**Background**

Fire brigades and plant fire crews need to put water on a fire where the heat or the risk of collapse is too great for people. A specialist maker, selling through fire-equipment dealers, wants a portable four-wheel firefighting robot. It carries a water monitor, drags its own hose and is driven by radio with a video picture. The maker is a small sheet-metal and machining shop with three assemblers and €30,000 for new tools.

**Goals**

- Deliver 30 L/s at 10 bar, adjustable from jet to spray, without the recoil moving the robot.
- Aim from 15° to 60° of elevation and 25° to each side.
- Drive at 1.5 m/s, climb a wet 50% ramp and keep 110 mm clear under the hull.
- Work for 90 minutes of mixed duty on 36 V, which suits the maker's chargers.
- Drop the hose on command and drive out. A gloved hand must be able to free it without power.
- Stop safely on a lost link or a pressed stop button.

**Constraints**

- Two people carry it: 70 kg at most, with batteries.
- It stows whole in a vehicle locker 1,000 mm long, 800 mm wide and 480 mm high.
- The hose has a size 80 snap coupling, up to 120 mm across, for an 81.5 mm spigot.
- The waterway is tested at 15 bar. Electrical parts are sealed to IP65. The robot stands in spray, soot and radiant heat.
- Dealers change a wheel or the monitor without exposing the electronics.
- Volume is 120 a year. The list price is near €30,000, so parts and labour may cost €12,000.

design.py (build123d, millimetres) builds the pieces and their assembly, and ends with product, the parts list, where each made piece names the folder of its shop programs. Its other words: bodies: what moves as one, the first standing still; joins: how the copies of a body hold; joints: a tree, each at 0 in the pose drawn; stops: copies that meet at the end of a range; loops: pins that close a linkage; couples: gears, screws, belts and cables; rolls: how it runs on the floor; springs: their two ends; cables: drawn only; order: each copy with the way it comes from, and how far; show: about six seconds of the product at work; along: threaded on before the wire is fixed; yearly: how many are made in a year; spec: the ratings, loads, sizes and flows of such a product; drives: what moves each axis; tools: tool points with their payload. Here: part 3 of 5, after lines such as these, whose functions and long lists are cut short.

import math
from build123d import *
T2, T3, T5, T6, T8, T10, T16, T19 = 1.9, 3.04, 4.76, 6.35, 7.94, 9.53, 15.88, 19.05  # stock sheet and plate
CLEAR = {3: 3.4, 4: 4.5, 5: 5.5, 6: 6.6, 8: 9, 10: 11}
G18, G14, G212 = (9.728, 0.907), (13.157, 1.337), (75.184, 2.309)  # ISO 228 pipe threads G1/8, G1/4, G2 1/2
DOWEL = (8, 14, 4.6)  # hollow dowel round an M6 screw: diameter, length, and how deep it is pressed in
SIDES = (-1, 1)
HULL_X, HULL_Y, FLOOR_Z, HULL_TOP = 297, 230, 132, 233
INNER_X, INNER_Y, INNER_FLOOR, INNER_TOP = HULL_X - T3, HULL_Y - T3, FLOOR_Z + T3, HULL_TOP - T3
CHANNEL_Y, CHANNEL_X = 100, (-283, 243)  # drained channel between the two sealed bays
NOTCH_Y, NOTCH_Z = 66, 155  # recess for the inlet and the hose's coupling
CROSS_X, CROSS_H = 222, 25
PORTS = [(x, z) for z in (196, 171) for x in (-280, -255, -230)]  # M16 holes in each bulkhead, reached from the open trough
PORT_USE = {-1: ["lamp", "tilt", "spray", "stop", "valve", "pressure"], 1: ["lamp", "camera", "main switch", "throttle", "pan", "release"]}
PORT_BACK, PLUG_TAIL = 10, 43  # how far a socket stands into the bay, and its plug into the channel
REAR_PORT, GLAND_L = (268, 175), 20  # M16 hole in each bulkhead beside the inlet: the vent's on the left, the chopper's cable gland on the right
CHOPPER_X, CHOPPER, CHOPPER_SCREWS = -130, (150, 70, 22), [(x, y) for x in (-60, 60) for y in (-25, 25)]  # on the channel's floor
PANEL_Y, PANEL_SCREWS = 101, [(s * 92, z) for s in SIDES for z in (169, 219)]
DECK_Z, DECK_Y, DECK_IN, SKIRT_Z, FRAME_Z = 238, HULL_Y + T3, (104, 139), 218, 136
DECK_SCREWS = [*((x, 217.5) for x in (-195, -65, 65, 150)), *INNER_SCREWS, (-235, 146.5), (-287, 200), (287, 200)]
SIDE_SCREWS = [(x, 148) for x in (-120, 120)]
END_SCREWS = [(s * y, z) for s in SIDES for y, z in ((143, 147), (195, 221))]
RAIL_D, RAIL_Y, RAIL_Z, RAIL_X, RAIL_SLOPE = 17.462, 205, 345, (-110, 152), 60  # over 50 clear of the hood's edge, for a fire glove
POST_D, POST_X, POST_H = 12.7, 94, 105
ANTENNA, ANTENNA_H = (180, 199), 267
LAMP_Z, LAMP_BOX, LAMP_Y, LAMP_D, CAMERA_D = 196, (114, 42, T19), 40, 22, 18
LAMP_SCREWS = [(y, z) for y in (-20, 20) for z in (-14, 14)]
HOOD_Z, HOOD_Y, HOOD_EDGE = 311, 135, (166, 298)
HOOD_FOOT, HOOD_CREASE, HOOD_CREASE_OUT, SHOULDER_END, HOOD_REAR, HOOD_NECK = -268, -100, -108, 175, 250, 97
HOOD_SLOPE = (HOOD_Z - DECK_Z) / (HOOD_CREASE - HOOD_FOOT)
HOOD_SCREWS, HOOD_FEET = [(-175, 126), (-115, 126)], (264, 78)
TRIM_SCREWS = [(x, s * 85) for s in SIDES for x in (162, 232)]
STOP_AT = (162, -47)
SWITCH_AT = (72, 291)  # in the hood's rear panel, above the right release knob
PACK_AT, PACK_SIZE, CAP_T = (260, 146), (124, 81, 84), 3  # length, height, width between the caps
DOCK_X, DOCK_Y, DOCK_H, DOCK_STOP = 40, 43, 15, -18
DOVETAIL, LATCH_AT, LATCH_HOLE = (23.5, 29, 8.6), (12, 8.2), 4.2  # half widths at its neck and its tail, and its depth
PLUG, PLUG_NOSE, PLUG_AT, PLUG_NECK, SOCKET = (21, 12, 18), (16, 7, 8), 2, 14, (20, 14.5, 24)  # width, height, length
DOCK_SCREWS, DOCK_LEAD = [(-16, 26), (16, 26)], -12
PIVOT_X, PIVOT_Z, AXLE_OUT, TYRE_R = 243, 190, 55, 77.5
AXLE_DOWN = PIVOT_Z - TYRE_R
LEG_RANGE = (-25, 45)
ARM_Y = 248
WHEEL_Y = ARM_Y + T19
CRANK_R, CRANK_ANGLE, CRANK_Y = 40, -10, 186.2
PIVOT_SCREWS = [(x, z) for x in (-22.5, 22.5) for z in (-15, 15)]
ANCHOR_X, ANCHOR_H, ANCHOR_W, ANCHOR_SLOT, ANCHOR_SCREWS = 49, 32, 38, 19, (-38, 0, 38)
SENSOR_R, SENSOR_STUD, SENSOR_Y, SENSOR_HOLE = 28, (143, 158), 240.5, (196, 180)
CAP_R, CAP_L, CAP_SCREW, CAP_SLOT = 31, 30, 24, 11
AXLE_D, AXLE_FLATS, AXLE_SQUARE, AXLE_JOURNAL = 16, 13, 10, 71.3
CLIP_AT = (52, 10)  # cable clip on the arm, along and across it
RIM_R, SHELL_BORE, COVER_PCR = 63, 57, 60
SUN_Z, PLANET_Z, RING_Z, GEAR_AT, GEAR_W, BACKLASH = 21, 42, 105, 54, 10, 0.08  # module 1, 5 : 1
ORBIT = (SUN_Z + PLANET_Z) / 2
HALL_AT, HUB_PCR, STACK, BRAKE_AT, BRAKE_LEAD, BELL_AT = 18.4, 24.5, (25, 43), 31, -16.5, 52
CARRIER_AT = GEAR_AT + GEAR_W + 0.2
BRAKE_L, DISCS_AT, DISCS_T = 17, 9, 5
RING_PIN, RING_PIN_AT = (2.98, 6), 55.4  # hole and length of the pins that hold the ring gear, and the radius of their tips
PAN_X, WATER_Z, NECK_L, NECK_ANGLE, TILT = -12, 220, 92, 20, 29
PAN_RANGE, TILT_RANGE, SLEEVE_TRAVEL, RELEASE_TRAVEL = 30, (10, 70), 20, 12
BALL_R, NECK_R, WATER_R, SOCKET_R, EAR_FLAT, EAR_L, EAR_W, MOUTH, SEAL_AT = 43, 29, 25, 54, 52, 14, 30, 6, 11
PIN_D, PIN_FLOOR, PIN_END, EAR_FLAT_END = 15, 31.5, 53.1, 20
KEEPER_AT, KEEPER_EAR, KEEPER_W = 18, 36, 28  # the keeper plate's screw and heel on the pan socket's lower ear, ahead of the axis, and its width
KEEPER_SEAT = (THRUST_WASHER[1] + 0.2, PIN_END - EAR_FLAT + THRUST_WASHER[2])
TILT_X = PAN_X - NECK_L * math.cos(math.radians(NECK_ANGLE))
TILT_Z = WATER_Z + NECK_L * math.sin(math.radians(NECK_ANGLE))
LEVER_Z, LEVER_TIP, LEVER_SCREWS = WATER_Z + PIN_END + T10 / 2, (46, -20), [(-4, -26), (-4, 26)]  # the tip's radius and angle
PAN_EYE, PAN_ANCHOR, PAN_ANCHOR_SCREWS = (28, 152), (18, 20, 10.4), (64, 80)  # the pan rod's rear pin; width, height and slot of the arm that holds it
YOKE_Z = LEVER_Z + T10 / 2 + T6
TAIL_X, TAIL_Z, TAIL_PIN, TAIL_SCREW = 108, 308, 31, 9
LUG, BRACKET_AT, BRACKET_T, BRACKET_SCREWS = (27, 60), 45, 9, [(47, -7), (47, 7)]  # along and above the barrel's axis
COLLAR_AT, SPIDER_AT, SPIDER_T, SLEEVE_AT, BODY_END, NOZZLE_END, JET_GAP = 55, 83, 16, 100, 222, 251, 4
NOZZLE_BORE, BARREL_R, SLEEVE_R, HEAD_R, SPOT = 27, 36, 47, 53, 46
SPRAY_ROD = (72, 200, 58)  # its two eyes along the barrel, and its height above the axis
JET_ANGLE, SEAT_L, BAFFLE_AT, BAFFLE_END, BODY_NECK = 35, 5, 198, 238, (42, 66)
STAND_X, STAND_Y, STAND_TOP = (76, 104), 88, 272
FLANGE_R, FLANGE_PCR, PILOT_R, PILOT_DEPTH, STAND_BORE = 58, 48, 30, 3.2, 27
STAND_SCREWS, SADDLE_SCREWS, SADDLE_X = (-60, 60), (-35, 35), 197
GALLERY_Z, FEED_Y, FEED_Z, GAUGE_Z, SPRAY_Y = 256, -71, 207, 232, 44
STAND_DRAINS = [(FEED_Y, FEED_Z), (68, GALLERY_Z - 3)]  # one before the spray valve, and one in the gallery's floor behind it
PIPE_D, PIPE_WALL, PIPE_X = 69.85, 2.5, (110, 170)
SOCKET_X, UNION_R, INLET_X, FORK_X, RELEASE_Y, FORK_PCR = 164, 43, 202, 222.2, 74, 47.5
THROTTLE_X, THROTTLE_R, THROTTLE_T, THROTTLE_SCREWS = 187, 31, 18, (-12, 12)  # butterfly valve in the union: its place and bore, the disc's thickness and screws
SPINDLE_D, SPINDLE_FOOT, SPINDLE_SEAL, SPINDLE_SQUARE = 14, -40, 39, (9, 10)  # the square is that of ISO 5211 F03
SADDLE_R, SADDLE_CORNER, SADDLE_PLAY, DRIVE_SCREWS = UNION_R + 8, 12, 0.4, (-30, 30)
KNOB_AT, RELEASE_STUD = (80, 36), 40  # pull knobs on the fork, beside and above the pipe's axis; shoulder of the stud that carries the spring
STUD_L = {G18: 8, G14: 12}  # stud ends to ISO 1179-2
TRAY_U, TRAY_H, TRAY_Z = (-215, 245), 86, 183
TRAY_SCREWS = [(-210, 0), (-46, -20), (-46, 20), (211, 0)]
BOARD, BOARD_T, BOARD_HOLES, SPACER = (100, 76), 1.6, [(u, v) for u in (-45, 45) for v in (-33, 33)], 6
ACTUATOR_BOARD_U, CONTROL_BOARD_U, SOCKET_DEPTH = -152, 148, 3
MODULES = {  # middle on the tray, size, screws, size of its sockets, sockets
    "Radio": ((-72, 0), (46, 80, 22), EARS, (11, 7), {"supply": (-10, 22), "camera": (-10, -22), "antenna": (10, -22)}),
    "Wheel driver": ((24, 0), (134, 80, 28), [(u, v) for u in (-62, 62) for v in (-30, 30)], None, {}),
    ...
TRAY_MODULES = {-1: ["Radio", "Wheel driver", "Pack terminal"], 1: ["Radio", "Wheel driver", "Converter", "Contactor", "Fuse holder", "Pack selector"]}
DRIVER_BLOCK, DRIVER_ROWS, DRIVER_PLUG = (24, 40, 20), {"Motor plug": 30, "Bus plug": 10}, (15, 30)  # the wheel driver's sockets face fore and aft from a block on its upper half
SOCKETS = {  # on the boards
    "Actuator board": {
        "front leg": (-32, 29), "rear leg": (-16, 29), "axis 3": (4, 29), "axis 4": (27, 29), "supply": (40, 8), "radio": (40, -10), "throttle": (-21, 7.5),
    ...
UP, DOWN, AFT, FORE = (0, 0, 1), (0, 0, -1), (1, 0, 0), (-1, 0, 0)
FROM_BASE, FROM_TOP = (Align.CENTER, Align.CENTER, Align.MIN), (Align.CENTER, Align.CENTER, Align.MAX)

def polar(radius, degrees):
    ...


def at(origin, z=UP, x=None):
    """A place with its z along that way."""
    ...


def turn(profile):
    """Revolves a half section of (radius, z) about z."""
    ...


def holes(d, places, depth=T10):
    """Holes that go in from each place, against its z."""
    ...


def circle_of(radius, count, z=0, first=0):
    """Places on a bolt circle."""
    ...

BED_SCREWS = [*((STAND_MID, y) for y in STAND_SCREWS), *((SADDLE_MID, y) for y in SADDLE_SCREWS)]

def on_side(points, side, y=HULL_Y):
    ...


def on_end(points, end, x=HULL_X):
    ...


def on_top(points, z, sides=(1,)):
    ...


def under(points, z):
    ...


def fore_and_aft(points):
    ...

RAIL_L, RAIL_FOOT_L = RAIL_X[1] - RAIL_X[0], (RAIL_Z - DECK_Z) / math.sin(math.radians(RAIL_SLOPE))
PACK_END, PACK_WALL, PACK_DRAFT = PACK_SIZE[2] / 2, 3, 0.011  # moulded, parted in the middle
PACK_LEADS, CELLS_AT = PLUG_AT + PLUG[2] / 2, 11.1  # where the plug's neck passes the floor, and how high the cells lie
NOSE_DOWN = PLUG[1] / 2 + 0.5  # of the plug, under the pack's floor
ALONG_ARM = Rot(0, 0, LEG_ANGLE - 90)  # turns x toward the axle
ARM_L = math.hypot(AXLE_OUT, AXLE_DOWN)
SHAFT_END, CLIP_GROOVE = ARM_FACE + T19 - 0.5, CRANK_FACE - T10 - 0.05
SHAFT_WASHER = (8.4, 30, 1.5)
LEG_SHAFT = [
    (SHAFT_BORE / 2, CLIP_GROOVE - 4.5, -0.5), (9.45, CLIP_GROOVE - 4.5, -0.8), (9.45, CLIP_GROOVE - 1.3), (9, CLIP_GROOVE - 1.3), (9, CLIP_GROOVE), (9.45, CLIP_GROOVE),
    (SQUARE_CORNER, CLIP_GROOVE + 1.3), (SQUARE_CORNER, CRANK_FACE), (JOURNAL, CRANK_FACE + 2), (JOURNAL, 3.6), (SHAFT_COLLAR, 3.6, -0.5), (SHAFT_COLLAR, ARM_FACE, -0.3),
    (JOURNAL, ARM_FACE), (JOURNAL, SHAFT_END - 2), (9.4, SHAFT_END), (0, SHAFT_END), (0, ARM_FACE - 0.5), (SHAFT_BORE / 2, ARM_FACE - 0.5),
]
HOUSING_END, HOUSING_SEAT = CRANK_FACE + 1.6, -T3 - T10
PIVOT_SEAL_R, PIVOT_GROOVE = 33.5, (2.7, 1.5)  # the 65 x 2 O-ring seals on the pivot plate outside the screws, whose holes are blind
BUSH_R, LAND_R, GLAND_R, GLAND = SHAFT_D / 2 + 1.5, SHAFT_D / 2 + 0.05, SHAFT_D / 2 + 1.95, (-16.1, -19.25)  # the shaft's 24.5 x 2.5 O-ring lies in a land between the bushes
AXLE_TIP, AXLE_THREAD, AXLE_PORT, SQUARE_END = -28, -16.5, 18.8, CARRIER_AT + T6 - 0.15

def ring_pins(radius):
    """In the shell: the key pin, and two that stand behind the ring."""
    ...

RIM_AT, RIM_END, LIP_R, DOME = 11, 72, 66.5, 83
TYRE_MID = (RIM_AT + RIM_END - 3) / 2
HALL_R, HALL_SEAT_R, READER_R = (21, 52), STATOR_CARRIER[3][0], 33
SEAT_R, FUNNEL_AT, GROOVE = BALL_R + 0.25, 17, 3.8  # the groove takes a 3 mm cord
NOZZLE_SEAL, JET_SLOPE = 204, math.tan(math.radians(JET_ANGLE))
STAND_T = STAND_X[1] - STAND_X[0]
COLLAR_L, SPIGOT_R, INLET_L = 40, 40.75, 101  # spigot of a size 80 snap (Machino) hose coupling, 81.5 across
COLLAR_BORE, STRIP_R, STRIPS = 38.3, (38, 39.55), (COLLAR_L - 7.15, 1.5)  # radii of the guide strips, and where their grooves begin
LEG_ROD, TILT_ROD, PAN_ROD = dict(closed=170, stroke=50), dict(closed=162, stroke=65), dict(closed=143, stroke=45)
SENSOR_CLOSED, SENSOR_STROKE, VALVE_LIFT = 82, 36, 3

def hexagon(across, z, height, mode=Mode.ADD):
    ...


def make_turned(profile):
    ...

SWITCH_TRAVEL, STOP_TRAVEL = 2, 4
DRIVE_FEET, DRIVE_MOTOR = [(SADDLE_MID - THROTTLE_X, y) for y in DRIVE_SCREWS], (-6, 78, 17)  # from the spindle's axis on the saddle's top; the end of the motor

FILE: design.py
def make_port_plug():
    with BuildPart() as plug:
        turn([(0, -STUD_L[G18]), (G18[0] / 2, -STUD_L[G18], -0.5), (G18[0] / 2, 0), (7, 0), (7, 3, -0.5), (0, 3)])
        hexagon(5, -1, 4, Mode.SUBTRACT)
    return plug.part


def make_valve_body():
    with BuildPart() as valve:
        turn([(3.05, -9), (8, -9, -0.8), (8, 0), (10, 0), (10, 8), (14, 8, -1), (14, 44, -1), (0, 44), (0, 24), (3.05, 24)])
        hexagon(21, 0, 6)
        holes(6.1, [Pos(0, 0, 7)])
    return valve.part


def make_valve_poppet():  # shut, on the mouth of the gallery
    return make_turned([(0, -24), (5.5, -24), (5.5, -20), (3, -19), (3, 20.9), (0, 20.9)])


def make_antenna():
    return make_turned([(0, -10), (8, -10), (8, 0), (16, 0), (16, 7), (13, 10), (13, ANTENNA_H - 8), (15, ANTENNA_H - 5), (15, ANTENNA_H, 1.5), (0, ANTENNA_H)])


def make_stop_body():
    with BuildPart() as body:
        turn([(0, -16), (11, -16), (11, 0), (20, 0), (20, 9, 5), (7.05, 11), (7.05, 0), (0, 0)])
        with Locations((0, 0, -16)):
            Box(15, 15, 22, align=FROM_TOP)
    return body.part


def make_stop_head():
    return make_turned([(0, STOP_TRAVEL), (7, STOP_TRAVEL), (7, 15), (12, 15, 1), (12, 26, 6), (0, 27)])


def make_lamp():
    return make_turned([(0, 0), (LAMP_D / 2, 0), (LAMP_D / 2, LAMP_BOX[2], -0.5), (LAMP_D / 2 - 2, LAMP_BOX[2]), (0, LAMP_BOX[2] + 2, "arc", -22)])


def make_camera():
    return make_turned([(0, -16), (CAMERA_D / 2, -16, -2), (CAMERA_D / 2, LAMP_BOX[2] + 1, -0.5), (7, LAMP_BOX[2] + 1), (5, LAMP_BOX[2] - 1), (0, LAMP_BOX[2], "arc", -14)])


def make_cell_pack():  # twenty 18650 cells and their protection board, in shrink film
    with BuildPart() as pack:
        with BuildSketch():
            with Locations(*(((column - 2 + (row % 2 - 0.5) / 2) * 18.6, CELLS_AT + 9.1 + 16 * row) for row in range(4) for column in range(5))):
                Circle(9.1)
        extrude(amount=33, both=True)
        with Locations((0, CELLS_AT + 33, 0)):
            Box(78, 66, 64)
        with Locations((0, 44, 33)):
            Box(70, 44, 4, align=FROM_BASE)
    return pack.part


def make_battery_plug():
    """In the pack's frame. Its nose carries the seal; its neck takes the leads into the case."""
    with BuildPart() as plug:
        with Locations((0, -PLUG[1] / 2, PLUG_AT)):
            Box(*PLUG, align=FROM_BASE)
        with BuildSketch(Plane.XY.offset(PLUG_AT)), Locations((0, -NOSE_DOWN)):
            SlotOverall(*PLUG_NOSE[:2])
        extrude(amount=-PLUG_NOSE[2])
        chamfer(plug.faces().sort_by(Axis.Z)[0].edges(), 1)
        with Locations(at((0, 0, PACK_LEADS), (0, 1, 0))):
            Cylinder(PLUG_NECK / 2, PACK_WALL + 1, align=FROM_BASE)
    return plug.part


def make_battery_socket():
    """Stands on the deck on its own gasket, with its threaded neck in the bay."""
    with BuildPart() as socket:
        mouth = PLUG_AT - DOCK_LEAD
        with Locations((0, mouth - SOCKET[2] / 2, 0)):
            Box(SOCKET[0], SOCKET[2], SOCKET[1], align=FROM_BASE)
        turn([(0, -10), (8, -10, -0.5), (8, 0), (0, 0)])
        with BuildSketch(Plane.XZ.offset(-mouth)), Locations((0, DOCK_H - NOSE_DOWN)):
            SlotOverall(PLUG_NOSE[0] + 0.1, PLUG_NOSE[1] + 0.1)
        extrude(amount=PLUG_NOSE[2] + 0.3, mode=Mode.SUBTRACT)
    return socket.part


def make_plunger_insert():
    return make_turned([(3, -6), (3.5, -6), (3.5, 0), (3, 0)])


def make_plunger():
    return make_turned([(0, -16), (1.5, -16, 1.2), (1.5, -8), (3, -8), (3, 0), (4.5, 0), (4.5, 4), (3, 4), (3, 6), (5.5, 6), (5.5, 13, 2), (0, 13)])


def make_module(name):
    _, (length, width, height), screws, mouth, sockets = MODULES[name]
    ears_on_x = abs(screws[0][0]) > 0
    with BuildPart() as module:
        Box(length, width, 4, align=FROM_BASE)
        Box(length - 20 * ears_on_x, width - 20 * (not ears_on_x), height, align=FROM_BASE)
        if length > 50:
            with Locations((0, 0, height)), GridLocations(8, 0, int(length / 8) - 4, 1):
                Box(4, width - 44, 8, mode=Mode.SUBTRACT)  # cooling ribs
        holes(CLEAR[4], on_top(screws, 4))
        for place in on_top(sockets.values(), height):
            with Locations(place):
                Box(*mouth, 2 * SOCKET_DEPTH, mode=Mode.SUBTRACT)
    return module.part


def driver_socket(end, row):
    """On the wheel driver, z out of the socket."""
    return at((end * DRIVER_BLOCK[0] / 2, row, MODULES["Wheel driver"][1][2] + DRIVER_BLOCK[2] / 2), (end, 0, 0))


DRIVER_SOCKETS = [driver_socket(end, row) for end in SIDES for row in DRIVER_ROWS.values()]


def make_wheel_driver():
    with BuildPart() as driver:
        add(make_module("Wheel driver"))
        with Locations((0, DRIVER_BLOCK[1] / 2, MODULES["Wheel driver"][1][2] + DRIVER_BLOCK[2])):
            Box(*DRIVER_BLOCK[:2], DRIVER_BLOCK[2] + 4, align=FROM_TOP)
        holes(12, DRIVER_SOCKETS, 7)
    return driver.part


# ---------------------------------------------------------------- where each copy lies, what holds it, and when it goes in
PLACES, BODIES, JOINS, BOUGHT_SCREWS = {}, {"hull": []}, [], {}
JOINTS, LOOPS, COUPLES, DRIVES, CABLES = [], [], [], [], []


def put(piece, place, body="hull", **held):
    """Places a copy and gives its name. held: the kind of join, with the copy or copies that it is joined to."""
    PLACES.setdefault(piece, []).append(place)
    name = f"{piece}-{len(PLACES[piece])}"
    BODIES.setdefault(body, []).append(name)
    JOINS.extend([name, other, kind] for kind, others in held.items() for other in ([others] if isinstance(others, str) else others))
    return name


def spot(place, x=0, y=0, z=0):
    return [round(v, 3) for v in (place * Pos(x, y, z)).position]


def way(place, x=0, y=0, z=1):
    return [round(v, 5) for v in (place * Pos(x, y, z)).position - place.position]


def step(names, source=UP, travel=60):
    return {"put": [names] if isinstance(names, str) else list(names), "from": list(source), "travel": travel}


def route(names, *moves):
    return {"put": [names] if isinstance(names, str) else list(names), "path": [list(m) for m in moves]}


def first(*names):
    return {"put": list(names)}


def group(name, steps):
    return {"group": name, "steps": steps}


def fit(piece, places, travel, body="hull", **held):
    """Copies that all go in against the z of their places, as one step."""
    return step([put(piece, p, body, **held) for p in places], way(places[0]), travel)


def screws(d, length, places, body="hull", standard="ISO7380"):
    piece = f"{'Button' if standard == 'ISO7380' else 'Cap'} screw M{d}x{length}"
    BOUGHT_SCREWS[piece] = (standard, d, length)
    return fit(piece, places, length + 2, body)


def behind(places, thickness):
    """The same places on the far face of a sheet."""
    return [p * Pos(0, 0, -thickness) * Rot(180, 0, 0) for p in places]


def clinch(d, places, plate, thickness=T3):
    return fit(f"Clinch nut M{d}", behind(places, thickness), 4, press=plate)


def pin(place, grip, body="hull"):
    """A clevis pin through that grip, about the middle place, and its clip."""
    return [
        fit(f"Clevis pin 8x{grip}", [place * Pos(0, 0, grip / 2)], grip + 5, body),
        step(put("E-clip", place * Pos(0, 0, -grip / 2 - 0.92), body), way(place, -1, 0, 0), 14),
    ]


def joint(name, kind, on, place, travel=None, **more):
    JOINTS.append({"name": name, "type": kind, "on": on, "moves": name, "at": spot(place), "axis": way(place), **({"range": [round(v, 2) for v in travel]} if travel else {}), **more})


def strut(name, on, to, rear, front, closed, stroke, across=(0, 1, 0), swing=25):
    """The joints of a rod that hangs between two pins. Gives the frames of its housing and its rod, with y across."""
    length, along = (front - rear).length, (front - rear).normalized()
    frame = at(rear, along, Vector(across).cross(along))
    joint(f"{name} housing", "hinge", on, at(rear, across), (-swing, swing))
    joint(f"{name} rod", "slide", f"{name} housing", frame, (closed - length, closed + stroke - length))
    LOOPS.append({"between": [f"{name} rod", to], "at": spot(Pos(front)), "axis": list(across)})
    return frame, frame * Pos(0, 0, length)


HOME = Location()
SIDE_NAME = {-1: "Left", 1: "Right"}


def port(side, use):
    """On a bulkhead's wet face, z into the channel."""
    x, z = PORTS[PORT_USE[side].index(use)]
    return at((x, side * CHANNEL_Y, z), (0, -side, 0), AFT)


def plugged_ports(side):
    return [port(side, use) for use in PORT_USE[side]]


def rear_port(side):
    return at((REAR_PORT[0], side * CHANNEL_Y, REAR_PORT[1]), (0, -side, 0), AFT)


def sealed_screws(d, length, places):
    """Screws that go into a bay from a wet face, on bonded sealing washers."""
    return [fit(f"Sealing washer M{d}", places, 5), screws(d, length, [p * Pos(0, 0, 1) for p in places])]


def build_hull():
    tub = put("Hull tub", HOME)
    bed = put("Bed plate", Pos(0, 0, INNER_FLOOR), weld=tub)
    walls = [put("Bulkhead", Pos(0, s * (CHANNEL_Y + T3 / 2), 0), weld=[tub, bed]) for s in SIDES]
    members = [put("Cross member", Pos(s * CROSS_X, 0, INNER_FLOOR), weld=[tub, *walls]) for s in SIDES]
    duct, eye = put("Cable duct", HOME, weld=[tub, *walls]), put("Tether eye", HOME, weld=[tub, members[0]])
    plates = {end: [put("Pivot plate", arm_frame(end, s, INNER_Y - T10 / 2), weld=tub) for s in SIDES] for end in SIDES}
    front, rear = put("Hull front", HOME, weld=[tub, *walls, eye, *plates[-1]]), put("Hull rear", HOME, weld=[tub, *walls, duct, *plates[1]])
    top = put("Hull top", HOME, weld=[tub, front, rear, *walls, *plates[-1], *plates[1]])
    with_nuts = lambda name, plate, places: group(name, [first(plate), clinch(4, places, plate)])
    steps = [first(tub), *(k for s in SIDES for k in (clinch(4, on_side(SIDE_SCREWS, s), tub), clinch(5, on_side(fore_and_aft([SENSOR_STUD]), s), tub)))]
    steps += [step(pieces, UP, 110) for pieces in (bed, walls, members, duct, eye, plates[-1] + plates[1])]
    steps += [with_nuts("Front", front, on_end(END_SCREWS, -1)), step("@Front", FORE, 20), with_nuts("Rear", rear, on_end(END_SCREWS + PANEL_SCREWS, 1)), step("@Rear", AFT, 20)]
    steps += [with_nuts("Top", top, on_top([*DECK_SCREWS, HOOD_FEET], HULL_TOP, SIDES)), step("@Top", UP, 20)]
    from_bay = lambda piece, places, s, move=65, aft=16: route([put(piece, p) for p in places], (0, s * move, 0), (aft, 0, 0), (0, 0, 100))
    from_channel = lambda piece, places, s, move=12, aft=12: route([put(piece, p) for p in places], (0, -s * move, 0), (aft, 0, 0), (0, 0, 100))
    for s, piece in zip(SIDES, ("Vent", "Cable gland")):
        steps += [from_bay("Panel socket", plugged_ports(s), s), from_channel("Socket nut", plugged_ports(s), s)]
        mouths = on_side(fore_and_aft([SENSOR_HOLE]), s)
        steps += [route([put("Sensor socket", p) for p in mouths], (0, -s * 35, 0), (0, 0, 100)), fit("Sensor socket nut", mouths, 12)]
        steps += [from_channel(piece, [rear_port(s)], s, 50, -12), from_bay(f"{piece} nut", behind([rear_port(s)], T3), s, 40, -16)]
    return [*steps, fit("Brake chopper", [Pos(CHOPPER_X, 0, INNER_FLOOR)], 110), screws(4, 10, under([(CHOPPER_X + x, y) for x, y in CHOPPER_SCREWS], FLOOR_Z))]


def tray_frame(side):
    return at((0, side * (CHANNEL_Y + T3), TRAY_Z), (0, side, 0), AFT)


def module_frame(side, piece):
    """On the right the wheel driver is turned round, so that its sockets are at the top there too."""
    return tray_frame(side) * Pos(*MODULES[piece][0], T5) * Rot(0, 0, 180 * (piece == "Wheel driver" and side > 0))


def driver_plug(side, end, piece):
    return module_frame(side, "Wheel driver") * driver_socket(-side * end, DRIVER_ROWS[piece])


def build_tray(side):
    face = tray_frame(side) * Pos(0, 0, T5)
    steps = [first(put("Tray", tray_frame(side)))]
    for piece, u in [("Actuator board", ACTUATOR_BOARD_U), *([("Controller board", CONTROL_BOARD_U)] if side < 0 else [])]:
        feet = [face * Pos(u + du, dv) for du, dv in BOARD_HOLES]
        steps += [fit("Board spacer", feet, 10), fit(piece, [face * Pos(u, 0, SPACER)], 30), screws(3, 12, [p * Pos(0, 0, SPACER + BOARD_T) for p in feet])]
    for piece in TRAY_MODULES[side]:
        steps += [fit(piece, [module_frame(side, piece)], 50), screws(4, 8, [module_frame(side, piece) * p for p in on_top(MODULES[piece][2], 4)])]
    name = f"{SIDE_NAME[side]} tray"
    return [group(name, steps), route("@" + name, (0, side * 18, 0), (16, 0, 0), (0, 0, 110)), *sealed_screws(4, 10, behind([tray_frame(side) * Pos(u, v) for u, v in TRAY_SCREWS], T3))]


def build_lamps():
    frame = at((-HULL_X, 0, LAMP_Z), FORE, (0, 1, 0))
    housing = put("Lamp housing", frame)
    steps = [first(housing), fit("Lamp", [frame * Pos(s * LAMP_Y, 0) for s in SIDES], 25, glue=housing), fit("Camera", [frame], 45, glue=housing)]
    return [group("Lamps", steps), step("@Lamps", FORE, 40), screws(4, 10, behind([frame * Pos(y, z) for y, z in LAMP_SCREWS], T3))]


def corner_name(end, side):
    return f"{'front' if end < 0 else 'rear'} {SIDE_NAME[side].lower()}"

def arm_frame(end, side, y):
    """At a leg's pivot: x outward, y up."""
    return at((end * PIVOT_X, side * y, PIVOT_Z), (0, -end, 0), (end, 0, 0))


def shaft_frame(end, side, y, along=0):
    """On a leg: x toward the axle, z outward."""
    return at((end * PIVOT_X, side * y, PIVOT_Z), (0, side, 0), (end * AXLE_OUT, 0, -AXLE_DOWN)) * Pos(along, 0)


def on_leg(end, side, y, radius):
    """A point of the leg on the crank's line."""
    return Vector(spot(arm_frame(end, side, y), *polar(radius, CRANK_ANGLE - 90)))


def build_legs(side):
    """The two push rods of a bay with their cranks and anchor; then each leg, whole, with its cable through its shaft. All is plugged in while the bay is open.
    A wheel cable goes through the shaft and its bush bare end first, and gets its motor plug afterwards."""
    name, out, inward = f"{SIDE_NAME[side]} leg drives", (0, side, 0), (0, -side, 0)
    middle = at((0, side * CRANK_Y, INNER_FLOOR + ANCHOR_H), AFT)
    spring = [put(piece, middle) for piece in ("Gas spring", "Gas spring rod")]
    inside, housings, legs = [first(put("Rod anchor", Pos(0, side * CRANK_Y, INNER_FLOOR))), step(spring, AFT, 105)], [], []
    for end in SIDES:
        corner = corner_name(end, side)
        leg, frame = f"leg {corner}", shaft_frame(end, side, HULL_Y)
        joint(leg, "hinge", "hull", at(frame.position, (0, -end, 0)), LEG_RANGE)
        housing = put("Pivot housing", at(frame.position, out, AFT))
        bushes = [frame * Pos(0, 0, 2), frame * Pos(0, 0, HOUSING_END) * Rot(180, 0, 0)]
        seal = put("Shaft O-ring", frame * Pos(0, 0, sum(GLAND) / 2))
        housings += [
            group(f"Pivot {corner}", [first(housing), step(seal, out, 25), *(fit("Pivot bush", [p], 20, press=housing) for p in bushes), fit("Pivot O-ring", [frame * Pos(0, 0, HOUSING_SEAT - PIVOT_GROOVE[1] / 2)], 18)]),
            route(f"@Pivot {corner}", (0, -side * 28, 0), (-end * 5, 0, 0), (0, 0, 100)),
            screws(6, 25, on_side([(end * PIVOT_X + x, PIVOT_Z + z) for x, z in PIVOT_SCREWS], side)),
        ]
        rear, front = Vector(end * ANCHOR_X, side * CRANK_Y, INNER_FLOOR + ANCHOR_H), on_leg(end, side, CRANK_Y, CRANK_R)
        base, tip = strut(f"push rod {corner}", "hull", leg, rear, front, across=(0, -end, 0), swing=5, **LEG_ROD)  # the crank swings it by 2.4 degrees
        unit = [put("Leg rod housing", base, f"push rod {corner} housing"), put("Leg rod", tip, f"push rod {corner} rod")]
        DRIVES.append({"joint": leg, "by": unit, "rated": 95, "peak": 105, "speed": 6, "brake": True})  # 3000 N on a lever of 31.6 to 40 mm; no brake, its screw locks itself
        inside += [step(unit, (end, 0, 0), 40), *pin(at(rear, out, DOWN), ANCHOR_W)]
        inside += [step(put("Crank", arm_frame(end, side, CRANK_Y), leg), UP, 40), *pin(at(front, inward, UP), 20, f"push rod {corner} rod")]
        tie = arm_frame(end, side, ARM_Y) * ALONG_ARM * Pos(*CLIP_AT)
        clip = at(tie.position, inward, Vector(way(tie, 0, -1, 0)).cross(Vector(inward)))
        stud, lug = Vector(end * SENSOR_STUD[0], side * SENSOR_Y, SENSOR_STUD[1]), on_leg(end, side, SENSOR_Y, SENSOR_R)
        base, tip = strut(f"sensor {corner}", "hull", leg, stud, lug, SENSOR_CLOSED, SENSOR_STROKE, out)
        sensor = [put("Potentiometer body", base, f"sensor {corner} housing"), put("Potentiometer rod", tip, f"sensor {corner} rod")]
        shaft, end_face = put("Leg shaft", frame, leg), shaft_frame(end, side, WHEEL_Y)
        legs += [
            group(f"Leg {corner}", [
                first(put("Leg arm", arm_frame(end, side, ARM_Y + T19 / 2), leg)),
                step(sensor, inward, 20), fit("Shoulder screw", [at(on_leg(end, side, ARM_Y, SENSOR_R), inward)], 25, leg),
                group(f"Shaft {corner}", [
                    first(shaft), fit("Shaft cable seal", [frame * Pos(0, 0, LEG_SHAFT[0][1]) * Rot(180, 0, 0)], 14, leg, press=shaft), {"put": [put("Shaft potting", frame, leg, glue=shaft)], "in_place": "poured"},
                ]),
                step(f"@Shaft {corner}", inward, 40), fit("Shaft washer", [end_face], 10, leg), screws(8, 12, [end_face * Pos(0, 0, SHAFT_WASHER[2])], leg),
                *build_wheel(end, side), fit("Cable clip", [clip], 12, leg), screws(4, 10, [clip * Pos(0, 0, 1)], leg),
            ]),
            step(f"@Leg {corner}", out, 90), route(put("Shaft circlip", frame * Pos(0, 0, CLIP_GROOVE - 1.25), leg), (0, -side * 10, 0), (0, 0, 70)),
            *(route(put(piece, driver_plug(side, end, piece)), (end * 10, 0, 0), (0, 0, 60)) for piece in reversed(DRIVER_ROWS)),
        ]
    return [*housings, group(name, inside), route("@" + name, (0, -side * 9.5, 0), (0, 0, 110)), *sealed_screws(6, 16, under([(x, side * CRANK_Y) for x in ANCHOR_SCREWS], FLOOR_Z)), *legs]


def bearing(name, place, shaft, shaft_body, seat, seat_body):
    """Without a shaft to be pressed on, its inner ring slides."""
    return [put(f"Bearing {name} inner", place, shaft_body, press=shaft or []), put(f"Bearing {name} outer", place, seat_body, press=seat)]


def build_wheel(end, side):
    corner = corner_name(end, side)
    leg, wheel, rotor = f"leg {corner}", f"wheel {corner}", f"rotor {corner}"
    hub = shaft_frame(end, side, WHEEL_Y, ARM_L)
    z, out, inward = (lambda h: hub * Pos(0, 0, h)), (0, side, 0), (0, -side, 0)
    spin = lambda place: at(place.position, (0, -1, 0))
    joint(wheel, "hinge", leg, spin(z(TYRE_MID)))
    joint(rotor, "hinge", leg, spin(z(40)))
    axle = put("Axle", hub, leg)
    carrier = put("Stator carrier", hub, leg, press=axle)
    stator = [put("Stator stack", hub, leg, glue=carrier), put("Stator windings", hub, leg)]
    board = put("Hall board", z(HALL_AT), leg)
    reader = put("Encoder reader", z(HALL_AT) * Rot(180, 0, 0) * Pos(-READER_R, 0), leg, solder=board)
    brake = [put("Brake body", z(BRAKE_AT), leg), put("Brake disc", z(BRAKE_AT + DISCS_AT), rotor)]
    bell = put("Rotor bell", hub, rotor)
    magnets, sun = put("Magnet ring", hub, rotor, press=bell), put("Sun gear", hub, rotor, press=bell)
    rotor_bearings = [bearing("6801", z(h), axle, leg, bell, rotor) for h in (40, 35)]
    spider = put("Planet carrier", z(CARRIER_AT), leg, press=axle)
    shell = put("Wheel shell", hub, wheel)
    ring = put("Ring gear", z(GEAR_AT), wheel, glue=shell)
    key, *stops = (fit("Ring pin", [hub * p], 14, wheel, press=shell) for p in ring_pins(RING_PIN_AT))
    cover = put("Wheel cover", hub, wheel)
    gears = [first(spider)]
    for k, seat in enumerate(circle_of(ORBIT, 3)):
        body, place = f"planet {k + 1} {corner}", z(GEAR_AT) * seat * Rot(0, 0, 120 * k + 180 / PLANET_Z)
        joint(body, "hinge", leg, spin(place * Pos(0, 0, GEAR_W / 2)))
        planet = put("Planet gear", place, body)
        gears += [group(body, [first(planet), fit("Planet bush", [place], 12, body, press=planet)]), step("@" + body, inward, 15)]
        gears.append(step(put("Planet pin", z(CARRIER_AT) * seat, leg, press=spider), inward, 20))
        COUPLES.append({"follows": body, "drive": wheel, "ratio": RING_Z / PLANET_Z, "between": [planet, ring]})
    COUPLES.append({"follows": rotor, "drive": body, "ratio": -PLANET_Z / SUN_Z, "between": [sun, planet]})
    DRIVES.append({"joint": wheel, "by": [stator[0], magnets], "rated": 7, "peak": 18, "speed": 1320, "brake": True})  # 1.5 and 4 N m at the rotor, 5 : 1
    cap, tip = z(-T19) * Rot(180, 0, 0), z(AXLE_TIP) * Rot(0, 180, 0)
    return [
        group(f"Hub {corner}", [
            first(axle), fit("Wheel socket", [tip], 14, leg, glue=axle), {"put": [put("Cable potting", hub, leg, glue=axle)], "in_place": "poured"},
            step(carrier, out, 60), step(stator, out, 60), fit("Brake lead bush", [z(STACK[0]) * Pos(BRAKE_LEAD, 0) * Rot(180, 0, 0)], 12, leg, press=carrier),
            group(f"Hall {corner}", [first(board), step(reader, inward, 10)]), step(f"@Hall {corner}", inward, 55),
            screws(3, 8, [z(HALL_AT) * p * Rot(180, 0, 0) for p in circle_of(HUB_PCR, 3, 0, 30)], leg),
            step(brake, out, 50), screws(3, 20, [z(BRAKE_AT + BRAKE_L - 2) * p for p in circle_of(HUB_PCR, 3, 0, 90)], leg),
            group(f"Rotor {corner}", [first(bell), step(magnets, inward, 25), *(step(b, inward, 20) for b in rotor_bearings), step(sun, out, 12)]), step(f"@Rotor {corner}", out, 60),
            group(f"Planets {corner}", gears), step(f"@Planets {corner}", out, 30),
            # The 6804 locates the wheel; the 6900 slides on the axle, and the washer takes up the hub's +-0.15 with 25 to 55 N
            fit("Wave washer", [z((CARRIER_AT + T6 + AXLE_JOURNAL) / 2)], 10, leg),
            group(f"Shell {corner}", [
                first(shell), step(bearing("6900", z(AXLE_JOURNAL), None, leg, shell, wheel), inward, 75), key, step(ring, inward, 60), *stops, step(put("Tyre", z(TYRE_MID), wheel, glue=shell), inward, 70),
            ]),
            step(f"@Shell {corner}", out, 75),
            group(f"Cover {corner}", [
                first(cover), step(bearing("6804", z(6.5), axle, leg, cover, wheel), out, 15), step(put("Lip seal", z(1.5), wheel, press=cover), inward, 8),
                fit("Encoder ring", [z(13.5)], 8, wheel, glue=cover), fit("Cover O-ring", [z(14.25)], 8, wheel),
            ]),
            step(f"@Cover {corner}", inward, 50), screws(3, 10, [z(RIM_AT - 4) * p * Rot(180, 0, 0) for p in circle_of(COVER_PCR, 6)], wheel),
        ]),
        fit("Axle washer", [z(-T3)], 10, leg), step(f"@Hub {corner}", out, 45), fit("Axle washer", [cap * Pos(0, 0, -T3)], 25, leg), fit("Axle nut", [cap], 20, leg),
        fit("Wheel plug", [tip], 12, leg), fit("Axle cap", [cap], 30, leg),
        screws(4, 35, [cap * Pos(0, s * CAP_SCREW, CAP_L - 5) for s in SIDES], leg, "ISO4762"),
    ]


PAN_AT, TILT_AT = Vector(PAN_X, 0, WATER_Z), Vector(TILT_X, 0, TILT_Z)
BARREL = at(TILT_AT, (*polar(-1, TILT)[:1], 0, polar(1, TILT)[1]), (0, -1, 0))  # z along the barrel, y up
STAND = at((STAND_X[0], 0, WATER_Z), AFT, (0, 1, 0))
TAIL_AT, LUG_AT = Vector(TAIL_X, 0, TAIL_Z + TAIL_PIN), Vector(spot(BARREL, 0, LUG[1], LUG[0]))


def on_pipe(x):
    return STAND * Pos(0, 0, x - STAND_X[0])


RELEASE_TIP = on_pipe(FORK_X) * Pos(RELEASE_Y, 0)


def build_waterway():
    stand, mid = put("Pipe stand", STAND), STAND_T / 2
    flange = put("Pipe flange", on_pipe(STAND_X[1]))
    pipe = put("Main pipe", on_pipe(PIPE_X[0]), weld=flange)
    union = put("Pipe union", on_pipe(SOCKET_X), weld=pipe)
    left, top = STAND * at((-STAND_Y, 0, mid), FORE, (0, 1, 0)), STAND * at((0, STAND_TOP - WATER_Z, mid), (0, 1, 0), AFT)
    seat, socket_frame = left * Pos(GALLERY_Z - WATER_Z, 0), at(PAN_AT, AFT, UP)
    valve = [put("Spray valve", seat), put("Valve poppet", seat, "spray valve")]
    joint("spray valve", "slide", "hull", seat, (0, VALVE_LIFT))
    DRIVES.append({"joint": "spray valve", "by": valve, "rated": 60, "peak": 60, "speed": 100})  # the coil only opens a pilot, and the water lifts the poppet
    socket, bolts = put("Pan socket", socket_frame), [on_pipe(STAND_X[1] + 12) * p for p in circle_of(FLANGE_PCR, 6, 0, 30)]
    aft_face = lambda points: [on_pipe(STAND_X[1]) * Pos(y, z - WATER_Z) for y, z in points]
    steps = [
        first(stand), fit("Port plug", [left * Pos(FEED_Z - WATER_Z, 0)], 10), fit("Port plug", [top * Pos(FEED_Y, 0)], 10),
        fit("Port plug", [STAND * at((STAND_Y, GALLERY_Z - WATER_Z, mid), AFT)], 10), step(valve, way(seat), 30),
        step(put("Flange O-ring", on_pipe(STAND_X[0] + 1)), FORE, 10), step(put("Flange O-ring", on_pipe(STAND_X[1] - 1)), AFT, 10),
        group("Main pipe", [first(flange), step(pipe, AFT, 15), step(union, AFT, 15)]), step("@Main pipe", AFT, 20),
        group("Monitor", build_monitor(socket, socket_frame)), step("@Monitor", FORE, 20),
        route(screws(8, 50, bolts[:3], standard="ISO4762")["put"], (52, 0, 0), (0, 0, 28), (0, 150, 0)), route(screws(8, 50, bolts[3:], standard="ISO4762")["put"], (52, 0, 0), (0, 0, -90)),
        fit("Pressure sensor", aft_face([(FEED_Y, GAUGE_Z)]), 12), fit("Drain cock", aft_face(STAND_DRAINS), 12), fit("Spray head", [top * Pos(s * SPRAY_Y, 0) for s in SIDES], 12),
        step(put("Pan anchor", Pos(0, 0, LEVER_Z)), AFT, 40), screws(8, 40, on_end([(y, LEVER_Z) for y in PAN_ANCHOR_SCREWS], 1, STAND_X[1] + PAN_ANCHOR[0]), standard="ISO4762"),
        *pin(at((*PAN_EYE, LEVER_Z), UP, AFT), PAN_ANCHOR[1]),
        fit("Saddle", [on_pipe(SADDLE_X)], 40), *build_throttle(), fit("Inlet washer", [on_pipe(INLET_X - 1)], 30),
    ]
    rod = on_pipe(STAND_X[1]) * Pos(RELEASE_Y, 0)
    unit = [put("Release rod housing", rod), put("Release rod", RELEASE_TIP, "hose release")]
    middle = on_pipe(FORK_X + T5 + COLLAR_L / 2)
    joint("hose release", "slide", "hull", middle, (0, RELEASE_TRAVEL))
    joint("hand release", "slide", "hose release", middle, (0, RELEASE_TRAVEL))
    DRIVES.append({"joint": "hose release", "by": unit, "rated": 400, "peak": 500, "speed": 5, "brake": True})  # no brake, its screw locks itself
    strips = [put("Guide strip", on_pipe(FORK_X + T5 + z + 0.075), "hand release") for z in STRIPS]
    inlet = [
        first(put("Inlet", on_pipe(INLET_X))), group("Collar", [first(put("Release collar", on_pipe(FORK_X + T5), "hand release")), step(strips[0], AFT, 10), step(strips[1], FORE, 10)]), step("@Collar", FORE, 75),
        step(put("Release fork", on_pipe(FORK_X), "hand release"), FORE, 35),
        screws(4, 10, [on_pipe(FORK_X + T5 + 6) * p for p in circle_of(FORK_PCR, 4, 0, 45)], "hand release"),
    ]
    steps += [group("Inlet", inlet), step("@Inlet", AFT, 30), step(unit, (0, 1, 0), 40), screws(6, 40, behind([rod], STAND_T), standard="ISO4762")]
    steps += [fit("Release spring", [RELEASE_TIP * Pos(0, 0, T5)], 20, "hose release"), fit("Release stud", [RELEASE_TIP], 55, "hose release")]
    return [group("Waterway", steps), route("@Waterway", (0, 0, 3), (-26, 0, 0), (0, 0, 200)), screws(8, 25, under(BED_SCREWS, FLOOR_Z))]


def build_monitor(socket, socket_frame):
    # The controller reads both axes absolutely, and holds the pan a side to 2 degrees less than the tilt, or to 12 under 14 degrees of tilt.
    # That keeps the sleeve 10 from the toe plates and 5 from the shoulders; the whole pan is free from 32 degrees of tilt.
    joint("pan", "hinge", "hull", Pos(PAN_AT), (-PAN_RANGE, PAN_RANGE))
    joint("tilt", "hinge", "pan", at(TILT_AT, (0, 1, 0)), [v - TILT for v in TILT_RANGE])
    joint("spray sleeve", "slide", "tilt", BARREL * Pos(0, 0, 160), (-SLEEVE_TRAVEL, 0))
    ball = put("Double ball", at(PAN_AT, TILT_AT - PAN_AT, (0, -1, 0)), "pan")
    barrel = put("Tilt socket", BARREL, "tilt")
    sealed = lambda frame, body: fit("Swivel O-ring", [frame * Pos(0, 0, SEAL_AT + GROOVE / 2 - 1.5) * Rot(180, 0, 0)], 30, body)
    bushed = lambda frame, seat, body: [fit("Trunnion bush", [frame * at((k * EAR_FLAT, 0, 0), (k, 0, 0))], 12, body, press=seat) for k in SIDES]
    pinned = lambda frame: [fit("Trunnion", [frame * at((0, 0, 0), (k, 0, 0))], 25, "pan") for k in SIDES]
    deck, keeper = Pos(PAN_X, 0, YOKE_Z), at(PAN_AT - Vector(0, 0, EAR_FLAT + T10), UP, FORE)
    lever = Pos(PAN_X, 0, LEVER_Z)
    knuckle = lever * Pos(*polar(*LEVER_TIP))
    base, tip = strut("pan", "hull", "pan", Vector(*PAN_EYE, LEVER_Z), knuckle.position, across=UP, **PAN_ROD)
    unit = [put("Pan rod housing", base, "pan housing"), put("Pan rod", tip, "pan rod")]
    DRIVES.append({"joint": "pan", "by": unit, "rated": 30, "peak": 45, "speed": 8, "brake": True})  # 1500 N on a lever of 31 to 46 mm; no brake, its screw locks itself
    yoke = [
        first(put("Yoke", HOME, "pan")), fit("Tail clevis", [Pos(TAIL_X, 0, TAIL_Z)], 20, "pan"), screws(6, 16, behind(on_top([(TAIL_X, TAIL_SCREW)], TAIL_Z, SIDES), T6), "pan"),
        group("Pan drive", [first(put("Pan lever", lever, "pan")), step(unit, way(base, 0, 0, -1), 40), *pin(knuckle, 16, "pan rod")]),
        step("@Pan drive", DOWN, 60), screws(6, 16, [deck * Pos(*p) for p in LEVER_SCREWS], "pan"),
    ]
    s = lambda along: BARREL * Pos(0, 0, along)
    above = lambda along, high, across=0: BARREL * at((across, high, along), (0, 1, 0))
    steps = [
        first(socket), *bushed(socket_frame, socket, "hull"), sealed(socket_frame, "hull"), step(ball, FORE, 70), *pinned(socket_frame),
        group("Keeper", [first(put("Keeper plate", keeper)), fit("Thrust washer", [keeper * Pos(0, 0, T10 - KEEPER_SEAT[1])], 10)]), step("@Keeper", DOWN, 10),
        screws(6, 20, behind([keeper * Pos(KEEPER_AT, 0, T10)], T10)),
        group("Tilt socket", [first(barrel), *bushed(BARREL, barrel, "tilt"), sealed(BARREL, "tilt"), fit("Nozzle O-ring", [s(78.57)], 12, "tilt")]), step("@Tilt socket", way(BARREL), 70), *pinned(BARREL),
        fit("Hollow dowel", [Pos(PAN_AT) * Pos(0, 0, PIN_END - DOWEL[2])], 10, "pan", press="Trunnion-2"),
        group("Yoke", yoke), step("@Yoke", UP, 70), screws(6, 30, [deck], "pan"), *(screws(6, 20, on_side([(TILT_X, TILT_Z)], k, PIN_END + T6), "pan") for k in SIDES),
        group("Nozzle", [
            first(put("Nozzle body", BARREL, "tilt")), step(put("Spider", s(SPIDER_AT), "tilt"), way(BARREL, 0, 0, -1), 45), fit("Sleeve O-ring", [s(NOZZLE_SEAL + GROOVE / 2)], 25, "tilt"),
            fit("Baffle stem", [s(SPIDER_AT + SPIDER_T)], 140, "tilt"), fit("Baffle", [BARREL], 40, "tilt"), screws(10, 150, [s(BAFFLE_END)], "tilt", "ISO4762"),
            fit("Nozzle sleeve", [BARREL], 155, "spray sleeve"), screws(5, 8, [BARREL * at((0, -SPOT, SPRAY_ROD[1]), (0, -1, 0))], "spray sleeve"),
        ]),
        step("@Nozzle", way(BARREL), 40),
        step(put("Barrel bracket", BARREL, "tilt"), way(BARREL, 0, 1, 0), 30), screws(5, 16, [above(z, BRACKET_AT + BRACKET_T, x) for z, x in BRACKET_SCREWS], "tilt"),
        fit("Rod spacer", [above(SPRAY_ROD[1], SPOT)], 15, "spray sleeve"),
    ]
    unit = [put("Spray rod housing", BARREL * Pos(0, SPRAY_ROD[2], SPRAY_ROD[0]), "tilt"), put("Spray rod", BARREL * Pos(0, SPRAY_ROD[2], SPRAY_ROD[1]), "spray sleeve")]
    DRIVES.append({"joint": "spray sleeve", "by": unit, "rated": 400, "peak": 500, "speed": 5, "brake": True})  # no brake, its screw locks itself
    return [*steps, step(unit, way(BARREL, 0, 1, 0), 30), screws(5, 16, [above(SPRAY_ROD[0], SPRAY_ROD[2] + 4)], "tilt"), screws(5, 25, [above(SPRAY_ROD[1], SPRAY_ROD[2] + 4)], "spray sleeve")]


def build_throttle():
    """Drawn shut. The disc goes in through the inlet's thread, and the spindle down through it."""
    middle, seat = Pos(THROTTLE_X, 0, WATER_Z), Pos(THROTTLE_X, 0, WATER_Z + SADDLE_R)
    joint("throttle", "hinge", "hull", middle, (0, 90))
    unit = [put("Throttle drive", seat), put("Throttle drive output", seat, "throttle")]
    DRIVES.append({"joint": "throttle", "by": unit, "rated": 10, "peak": 12, "speed": 22, "brake": True})  # no brake, its worm locks itself
    return [
        fit("Throttle disc", [on_pipe(THROTTLE_X)], 50, "throttle"),
        group("Spindle", [first(put("Throttle spindle", middle, "throttle")), fit("Spindle O-ring", [middle * Pos(0, 0, SPINDLE_SEAL)], 30, "throttle")]), step("@Spindle", UP, 90),
        screws(5, 12, [on_pipe(THROTTLE_X + THROTTLE_T / 2) * Pos(0, z) for z in THROTTLE_SCREWS], "throttle"),
        step(unit, UP, 20), screws(5, 16, [seat * p for p in on_top(DRIVE_FEET, 6)]),
    ]


def dock_frame(side):
    return Pos(PACK_AT[0], side * PACK_AT[1], DECK_Z) * Rot(0, 0, 90 - 90 * side)


def build_deck(side):
    name, knee = f"{SIDE_NAME[side]} deck", Vector(RAIL_X[0], side * RAIL_Y, RAIL_Z)
    deck = put(name, HOME)
    foot = put("Rail foot", Pos(knee) * Rot(0, -RAIL_SLOPE, 0) * Pos(-RAIL_FOOT_L, 0), weld=deck)
    post = put("Rail post", Pos(POST_X, side * RAIL_Y, DECK_Z), weld=deck)
    rail = put("Rail", Pos(knee), weld=[foot, post])
    mast, dock = Pos(ANTENNA[0], side * ANTENNA[1], DECK_Z), put("Battery dock", dock_frame(side))
    feet, neck = [dock_frame(side) * Pos(*p) for p in DOCK_SCREWS], dock_frame(side) * Pos(0, DOCK_LEAD)
    # The inserts are melted in
    inserts = [fit("Plunger insert", [dock_frame(side) * at((s * DOCK_X, *LATCH_AT), (s, 0, 0))], 8, press=dock) for s in SIDES]
    steps = [
        first(deck), step([foot, post], UP, 30), step(rail, UP, 30), clinch(4, feet + on_top(HOOD_SCREWS, DECK_Z, [side]), deck), fit("Antenna", [mast], 15), fit("Antenna nut", behind([mast], T3), 12),
        group(f"{name} dock", [first(dock), *inserts]), step(f"@{name} dock", UP, 20), screws(4, 8, [p * Pos(0, 0, 3) for p in feet]),
        fit("Battery socket", [neck], 30), fit("Battery socket nut", behind([neck], T3), 12),
    ]
    gasket = put("Deck gasket", Pos(0, 0, (HULL_TOP + DECK_Z - T3) / 2) * Rot(90 - 90 * side, 0, 0))
    studs = on_side(fore_and_aft([SENSOR_STUD]), side, DECK_Y)
    return [
        step(gasket, UP, 20), fit("Gasket spacer", on_top(DECK_SCREWS, HULL_TOP, [side]), 10), group(name, steps), step("@" + name, UP, 120),
        screws(4, 10, on_top(DECK_SCREWS, DECK_Z, [side])), screws(4, 8, on_side(SIDE_SCREWS, side, DECK_Y)),
        step([put("Stud washer", p) for p in studs], DOWN, 35), fit("Shoulder screw", [p * Pos(0, 0, 1) for p in studs], 25),
        fit("Sensor plug", [sensor_plug(end, side) for end in SIDES], 12),
    ]


def sensor_plug(end, side):
    return at((end * SENSOR_HOLE[0], side * HULL_Y, SENSOR_HOLE[1]), (0, side, 0), (-end, 0, 0))


def build_frames():
    steps = [s for end, piece in ((-1, "Front frame"), (1, "Rear frame")) for s in (step(put(piece, HOME), (end, 0, 0), 30), screws(4, 8, on_end(END_SCREWS, end, HULL_X + T3)))]
    panels = [put("Rear panel", at((HULL_X + T2 / 2, 0, WATER_Z), (s, 0, 0), (0, s, 0))) for s in SIDES]
    return [*steps, step(panels, AFT, 20), screws(4, 8, on_end(PANEL_SCREWS, 1, HULL_X + T2))]


SWITCH_FRAME = at((HOOD_REAR, *SWITCH_AT), AFT, (0, 1, 0))


def build_hood():
    top, knob = put("Hood top", HOME), Pos(*STOP_AT, HOOD_Z)
    steps = [first(top)]
    for s in SIDES:
        shoulder = put(f"{SIDE_NAME[s]} shoulder", HOME, weld=top)
        toe = Pos(HOOD_FOOT, s * (HOOD_Y + 0.2), DECK_Z) * Rot(0, -math.degrees(math.atan(HOOD_SLOPE)), 0) * Pos(0, 0, -T2 / 2) * Rot(90 + 90 * s, 0, 0)
        steps += [step(shoulder, (0, s, 0), 20), step(put(f"{SIDE_NAME[s]} trough wall", HOME, weld=shoulder), DOWN, 80), step(put("Toe plate", toe, weld=shoulder), UP, 20)]
        steps.append(step(put(f"{SIDE_NAME[s]} hood side", HOME, weld=[top, shoulder]), DOWN, 80))
    button = [put("Stop button", knob), put("Stop button head", knob, "stop button")]
    joint("stop button", "slide", "hull", knob, (-STOP_TRAVEL, 0), holds_by=button)
    switch = [put("Main switch", SWITCH_FRAME), put("Main switch button", SWITCH_FRAME, "main switch")]
    joint("main switch", "slide", "hull", SWITCH_FRAME, (-SWITCH_TRAVEL, 0), holds_by=switch)  # it latches in, and springs out at the next push
    steps += [
        step(switch, AFT, 35), fit("Main switch nut", behind([SWITCH_FRAME], T2), 30),
        clinch(4, on_top(TRIM_SCREWS, HOOD_Z), top, T2), fit("Rear trim", [Pos(0, 0, HOOD_Z)], 10), screws(4, 8, on_top(TRIM_SCREWS, HOOD_Z + T2)),
        step(button, UP, 45), fit("Stop button nut", behind([knob], T2), 45),
    ]
    base, tip = strut("tilt", "pan", "tilt", TAIL_AT, LUG_AT, **TILT_ROD)
    unit = [put("Tilt rod housing", base, "tilt housing"), put("Tilt rod", tip, "tilt rod")]
    DRIVES.append({"joint": "tilt", "by": unit, "rated": 45, "peak": 52, "speed": 6, "brake": True})  # 1500 N on a lever of 32 to 66 mm; no brake, its screw locks itself
    return [
        step(unit, UP, 60), *pin(at(TAIL_AT, (0, -1, 0), DOWN), 32, "pan"), *pin(at(LUG_AT, (0, -1, 0), DOWN), 26, "tilt"),
        group("Hood", steps), step("@Hood", UP, 260), screws(4, 8, on_top(HOOD_SCREWS, DECK_Z + T2, SIDES) + on_top([HOOD_FEET], HULL_TOP + T2, SIDES)),
        fit("Release knob", [on_pipe(FORK_X + T5) * Pos(s * KNOB_AT[0], KNOB_AT[1]) for s in SIDES], 35, "hand release"),
        *(route([put("Lead plug", p) for p in plugged_ports(s)], (0, -s * 10, 0), (10, 0, 0), (0, 0, 72), (-120, 0, 0)) for s in SIDES),
    ]


def build_battery(side):
    frame, out = dock_frame(side) * at((0, 0, DOCK_H), (0, 1, 0), FORE), (0, side, 0)
    case = put("Battery case", frame)
    steps = [first(case), step(put("Battery plug", frame, glue=case), DOWN, 20), fit("Cell pack", [frame], 85, glue=case)]
    steps += [fit("Battery cap", [frame * Rot(0, turned, 0) * Pos(0, 0, PACK_SIZE[2] / 2)], 10, glue=case) for turned in (0, 180)]
    name = f"{SIDE_NAME[side]} battery"
    return [group(name, steps), step("@" + name, out, 100), fit("Battery plunger", [dock_frame(side) * at((side * DOCK_X, *LATCH_AT), (side, 0, 0))], 22)]


# Screws and pipe threads are set in thread-locking sealant, which also closes the screw holes of the bays
# Hull, decks and hood are powder coated after their last weld, with their clinch nuts plugged
# Every lead outside the bays has its plug outside them, so a wheel, a potentiometer, the monitor or the hood comes off with the bays shut.
# Without the hood, a deck is tilted up and drawn out on the slack of its two leads; the sockets on the tray then lie open from above.
ORDER = [*build_hull(), *build_tray(-1), *build_tray(1), *build_lamps(), *build_legs(-1), *build_legs(1), *build_deck(-1), *build_deck(1), *build_frames()]
ORDER += [*build_waterway(), *build_hood(), *build_battery(-1), *build_battery(1)]


# ---------------------------------------------------------------- harness
def cable(d, *corners, finish="black rubber"):
    """A cable along corners, which are rounded to just over three diameters. A body's name among them says what carries those that follow."""
    body, points = "hull", []
    for corner in corners:
        if isinstance(corner, str):
            body = corner
        else:
            points.append((body, Vector(corner)))
    ways = [(b - a).normalized() for (_, a), (_, b) in zip(points, points[1:])]
    through = [(*points[0], ways[0])]
    for (body, corner), before, after in zip(points[1:], ways, ways[1:]):
        reach = 3.1 * d * math.tan(math.radians(before.get_angle(after) / 2))
        through += [(body, corner - before * reach, before), (body, corner + after * reach, after)] if reach > 0.3 else [(body, corner, after)]
    through.append((*points[-1], ways[-1]))
    CABLES.append({"d": d, "finish": finish, "through": [[body, [round(v, 2) for v in p], [round(v, 4) for v in w]] for body, p, w in through]})


def beside(corners, shift):
    """The corners of a core that keeps that place beside a way, round all its bends."""
    points = [Vector(c) for c in corners]
    ways = [(b - a).normalized() for a, b in zip(points, points[1:])]
    shifted = [points[0] + shift]
    for corner, before, after in zip(points[1:], ways, ways[1:]):
        shift -= before * (shift.dot(before + after) / before.dot(before + after))
        shifted.append(corner + shift)
        shift -= after * shift.dot(after)
    return [*shifted, points[-1] + shift]


def pair(d, *corners, sense=0):
    """Plus and minus as two single cores side by side, and a thin sense lead along them."""
    a, b, c = (Vector(p) for p in corners[:3])
    across = (b - a).cross(c - b).normalized()
    for s, colour in zip(SIDES, ("red rubber", "black rubber")):
        cable(d, *beside(corners, across * (s * d / 2)), finish=colour)
    if sense:
        cable(sense, *beside(corners, across.cross(b - a).normalized() * (0.4 * (d + sense))), finish="grey rubber")


def socket(side, piece, name, lane, along=0):
    """The last two corners of a cable that comes along a bay, that far from the middle, and ends in a socket on the tray."""
    if piece in MODULES:
        (u, v), size, _, _, sockets = MODULES[piece]
        (du, dv), high = sockets[name], size[2] - SOCKET_DEPTH
    else:
        u, v = ACTUATOR_BOARD_U if piece == "Actuator board" else CONTROL_BOARD_U, 0
        (du, dv), high = SOCKETS[piece][name], SPACER + BOARD_T + 1
    x, y, z = spot(tray_frame(side), u + du + along, v + dv, T5 + high)
    return [(x, side * lane, z), (x, y, z)]


def patch(side, lane, start, end):
    return [*socket(side, *start, lane)[::-1], *socket(side, *end, lane)]


def link(x, right, left, lanes):
    """From a socket of the right tray through the duct to one of the left."""
    z = (INNER_FLOOR + NOTCH_Z - T3) / 2
    return [*right[::-1], (x, lanes[0], z), (x, -lanes[1], z), *left]


def to_driver(side, end, piece, lane):
    """The last corners of a cable that comes along a bay from that end, and ends in its plug on the wheel driver."""
    on_plug = lambda back: spot(driver_plug(side, end, piece), z=DRIVER_PLUG[1] + back)
    x, _, z = on_plug(34)
    return [(x, side * lane, z), on_plug(8), on_plug(0)]


def under_plugs(side, lane, z, aft=1):
    """Two corners that take a cable along a bay under the wheel driver's plugs, toward that end."""
    return [(MODULES["Wheel driver"][0][0] + aft * s * 60, side * lane, z) for s in SIDES]


def pigtail(side, use, lane):
    """The first two corners of the lead behind a bulkhead's socket."""
    return [spot(port(side, use), z=-T3 - PORT_BACK), spot(port(side, use), z=CHANNEL_Y - lane)]


def plug_in(side, use, beside_wall):
    """The last corners of a lead that comes forward along a bulkhead, that far from the middle, and ends in its plug."""
    x, _, z = spot(port(side, use))
    lane = 42 - 0.36 * (PORTS[2][0] - x)  # the further forward its plug, the nearer the middle
    return [(-150, side * beside_wall, z), (-205, side * lane, z), (x, side * lane, z), spot(port(side, use), z=PLUG_TAIL)]


CORE_6, CORE_4, CORE_1_5 = 5, 4.2, 2.6  # over the silicone of 6, 4 and 1.5 mm2
ON_FLOOR = INNER_FLOOR + 2.5
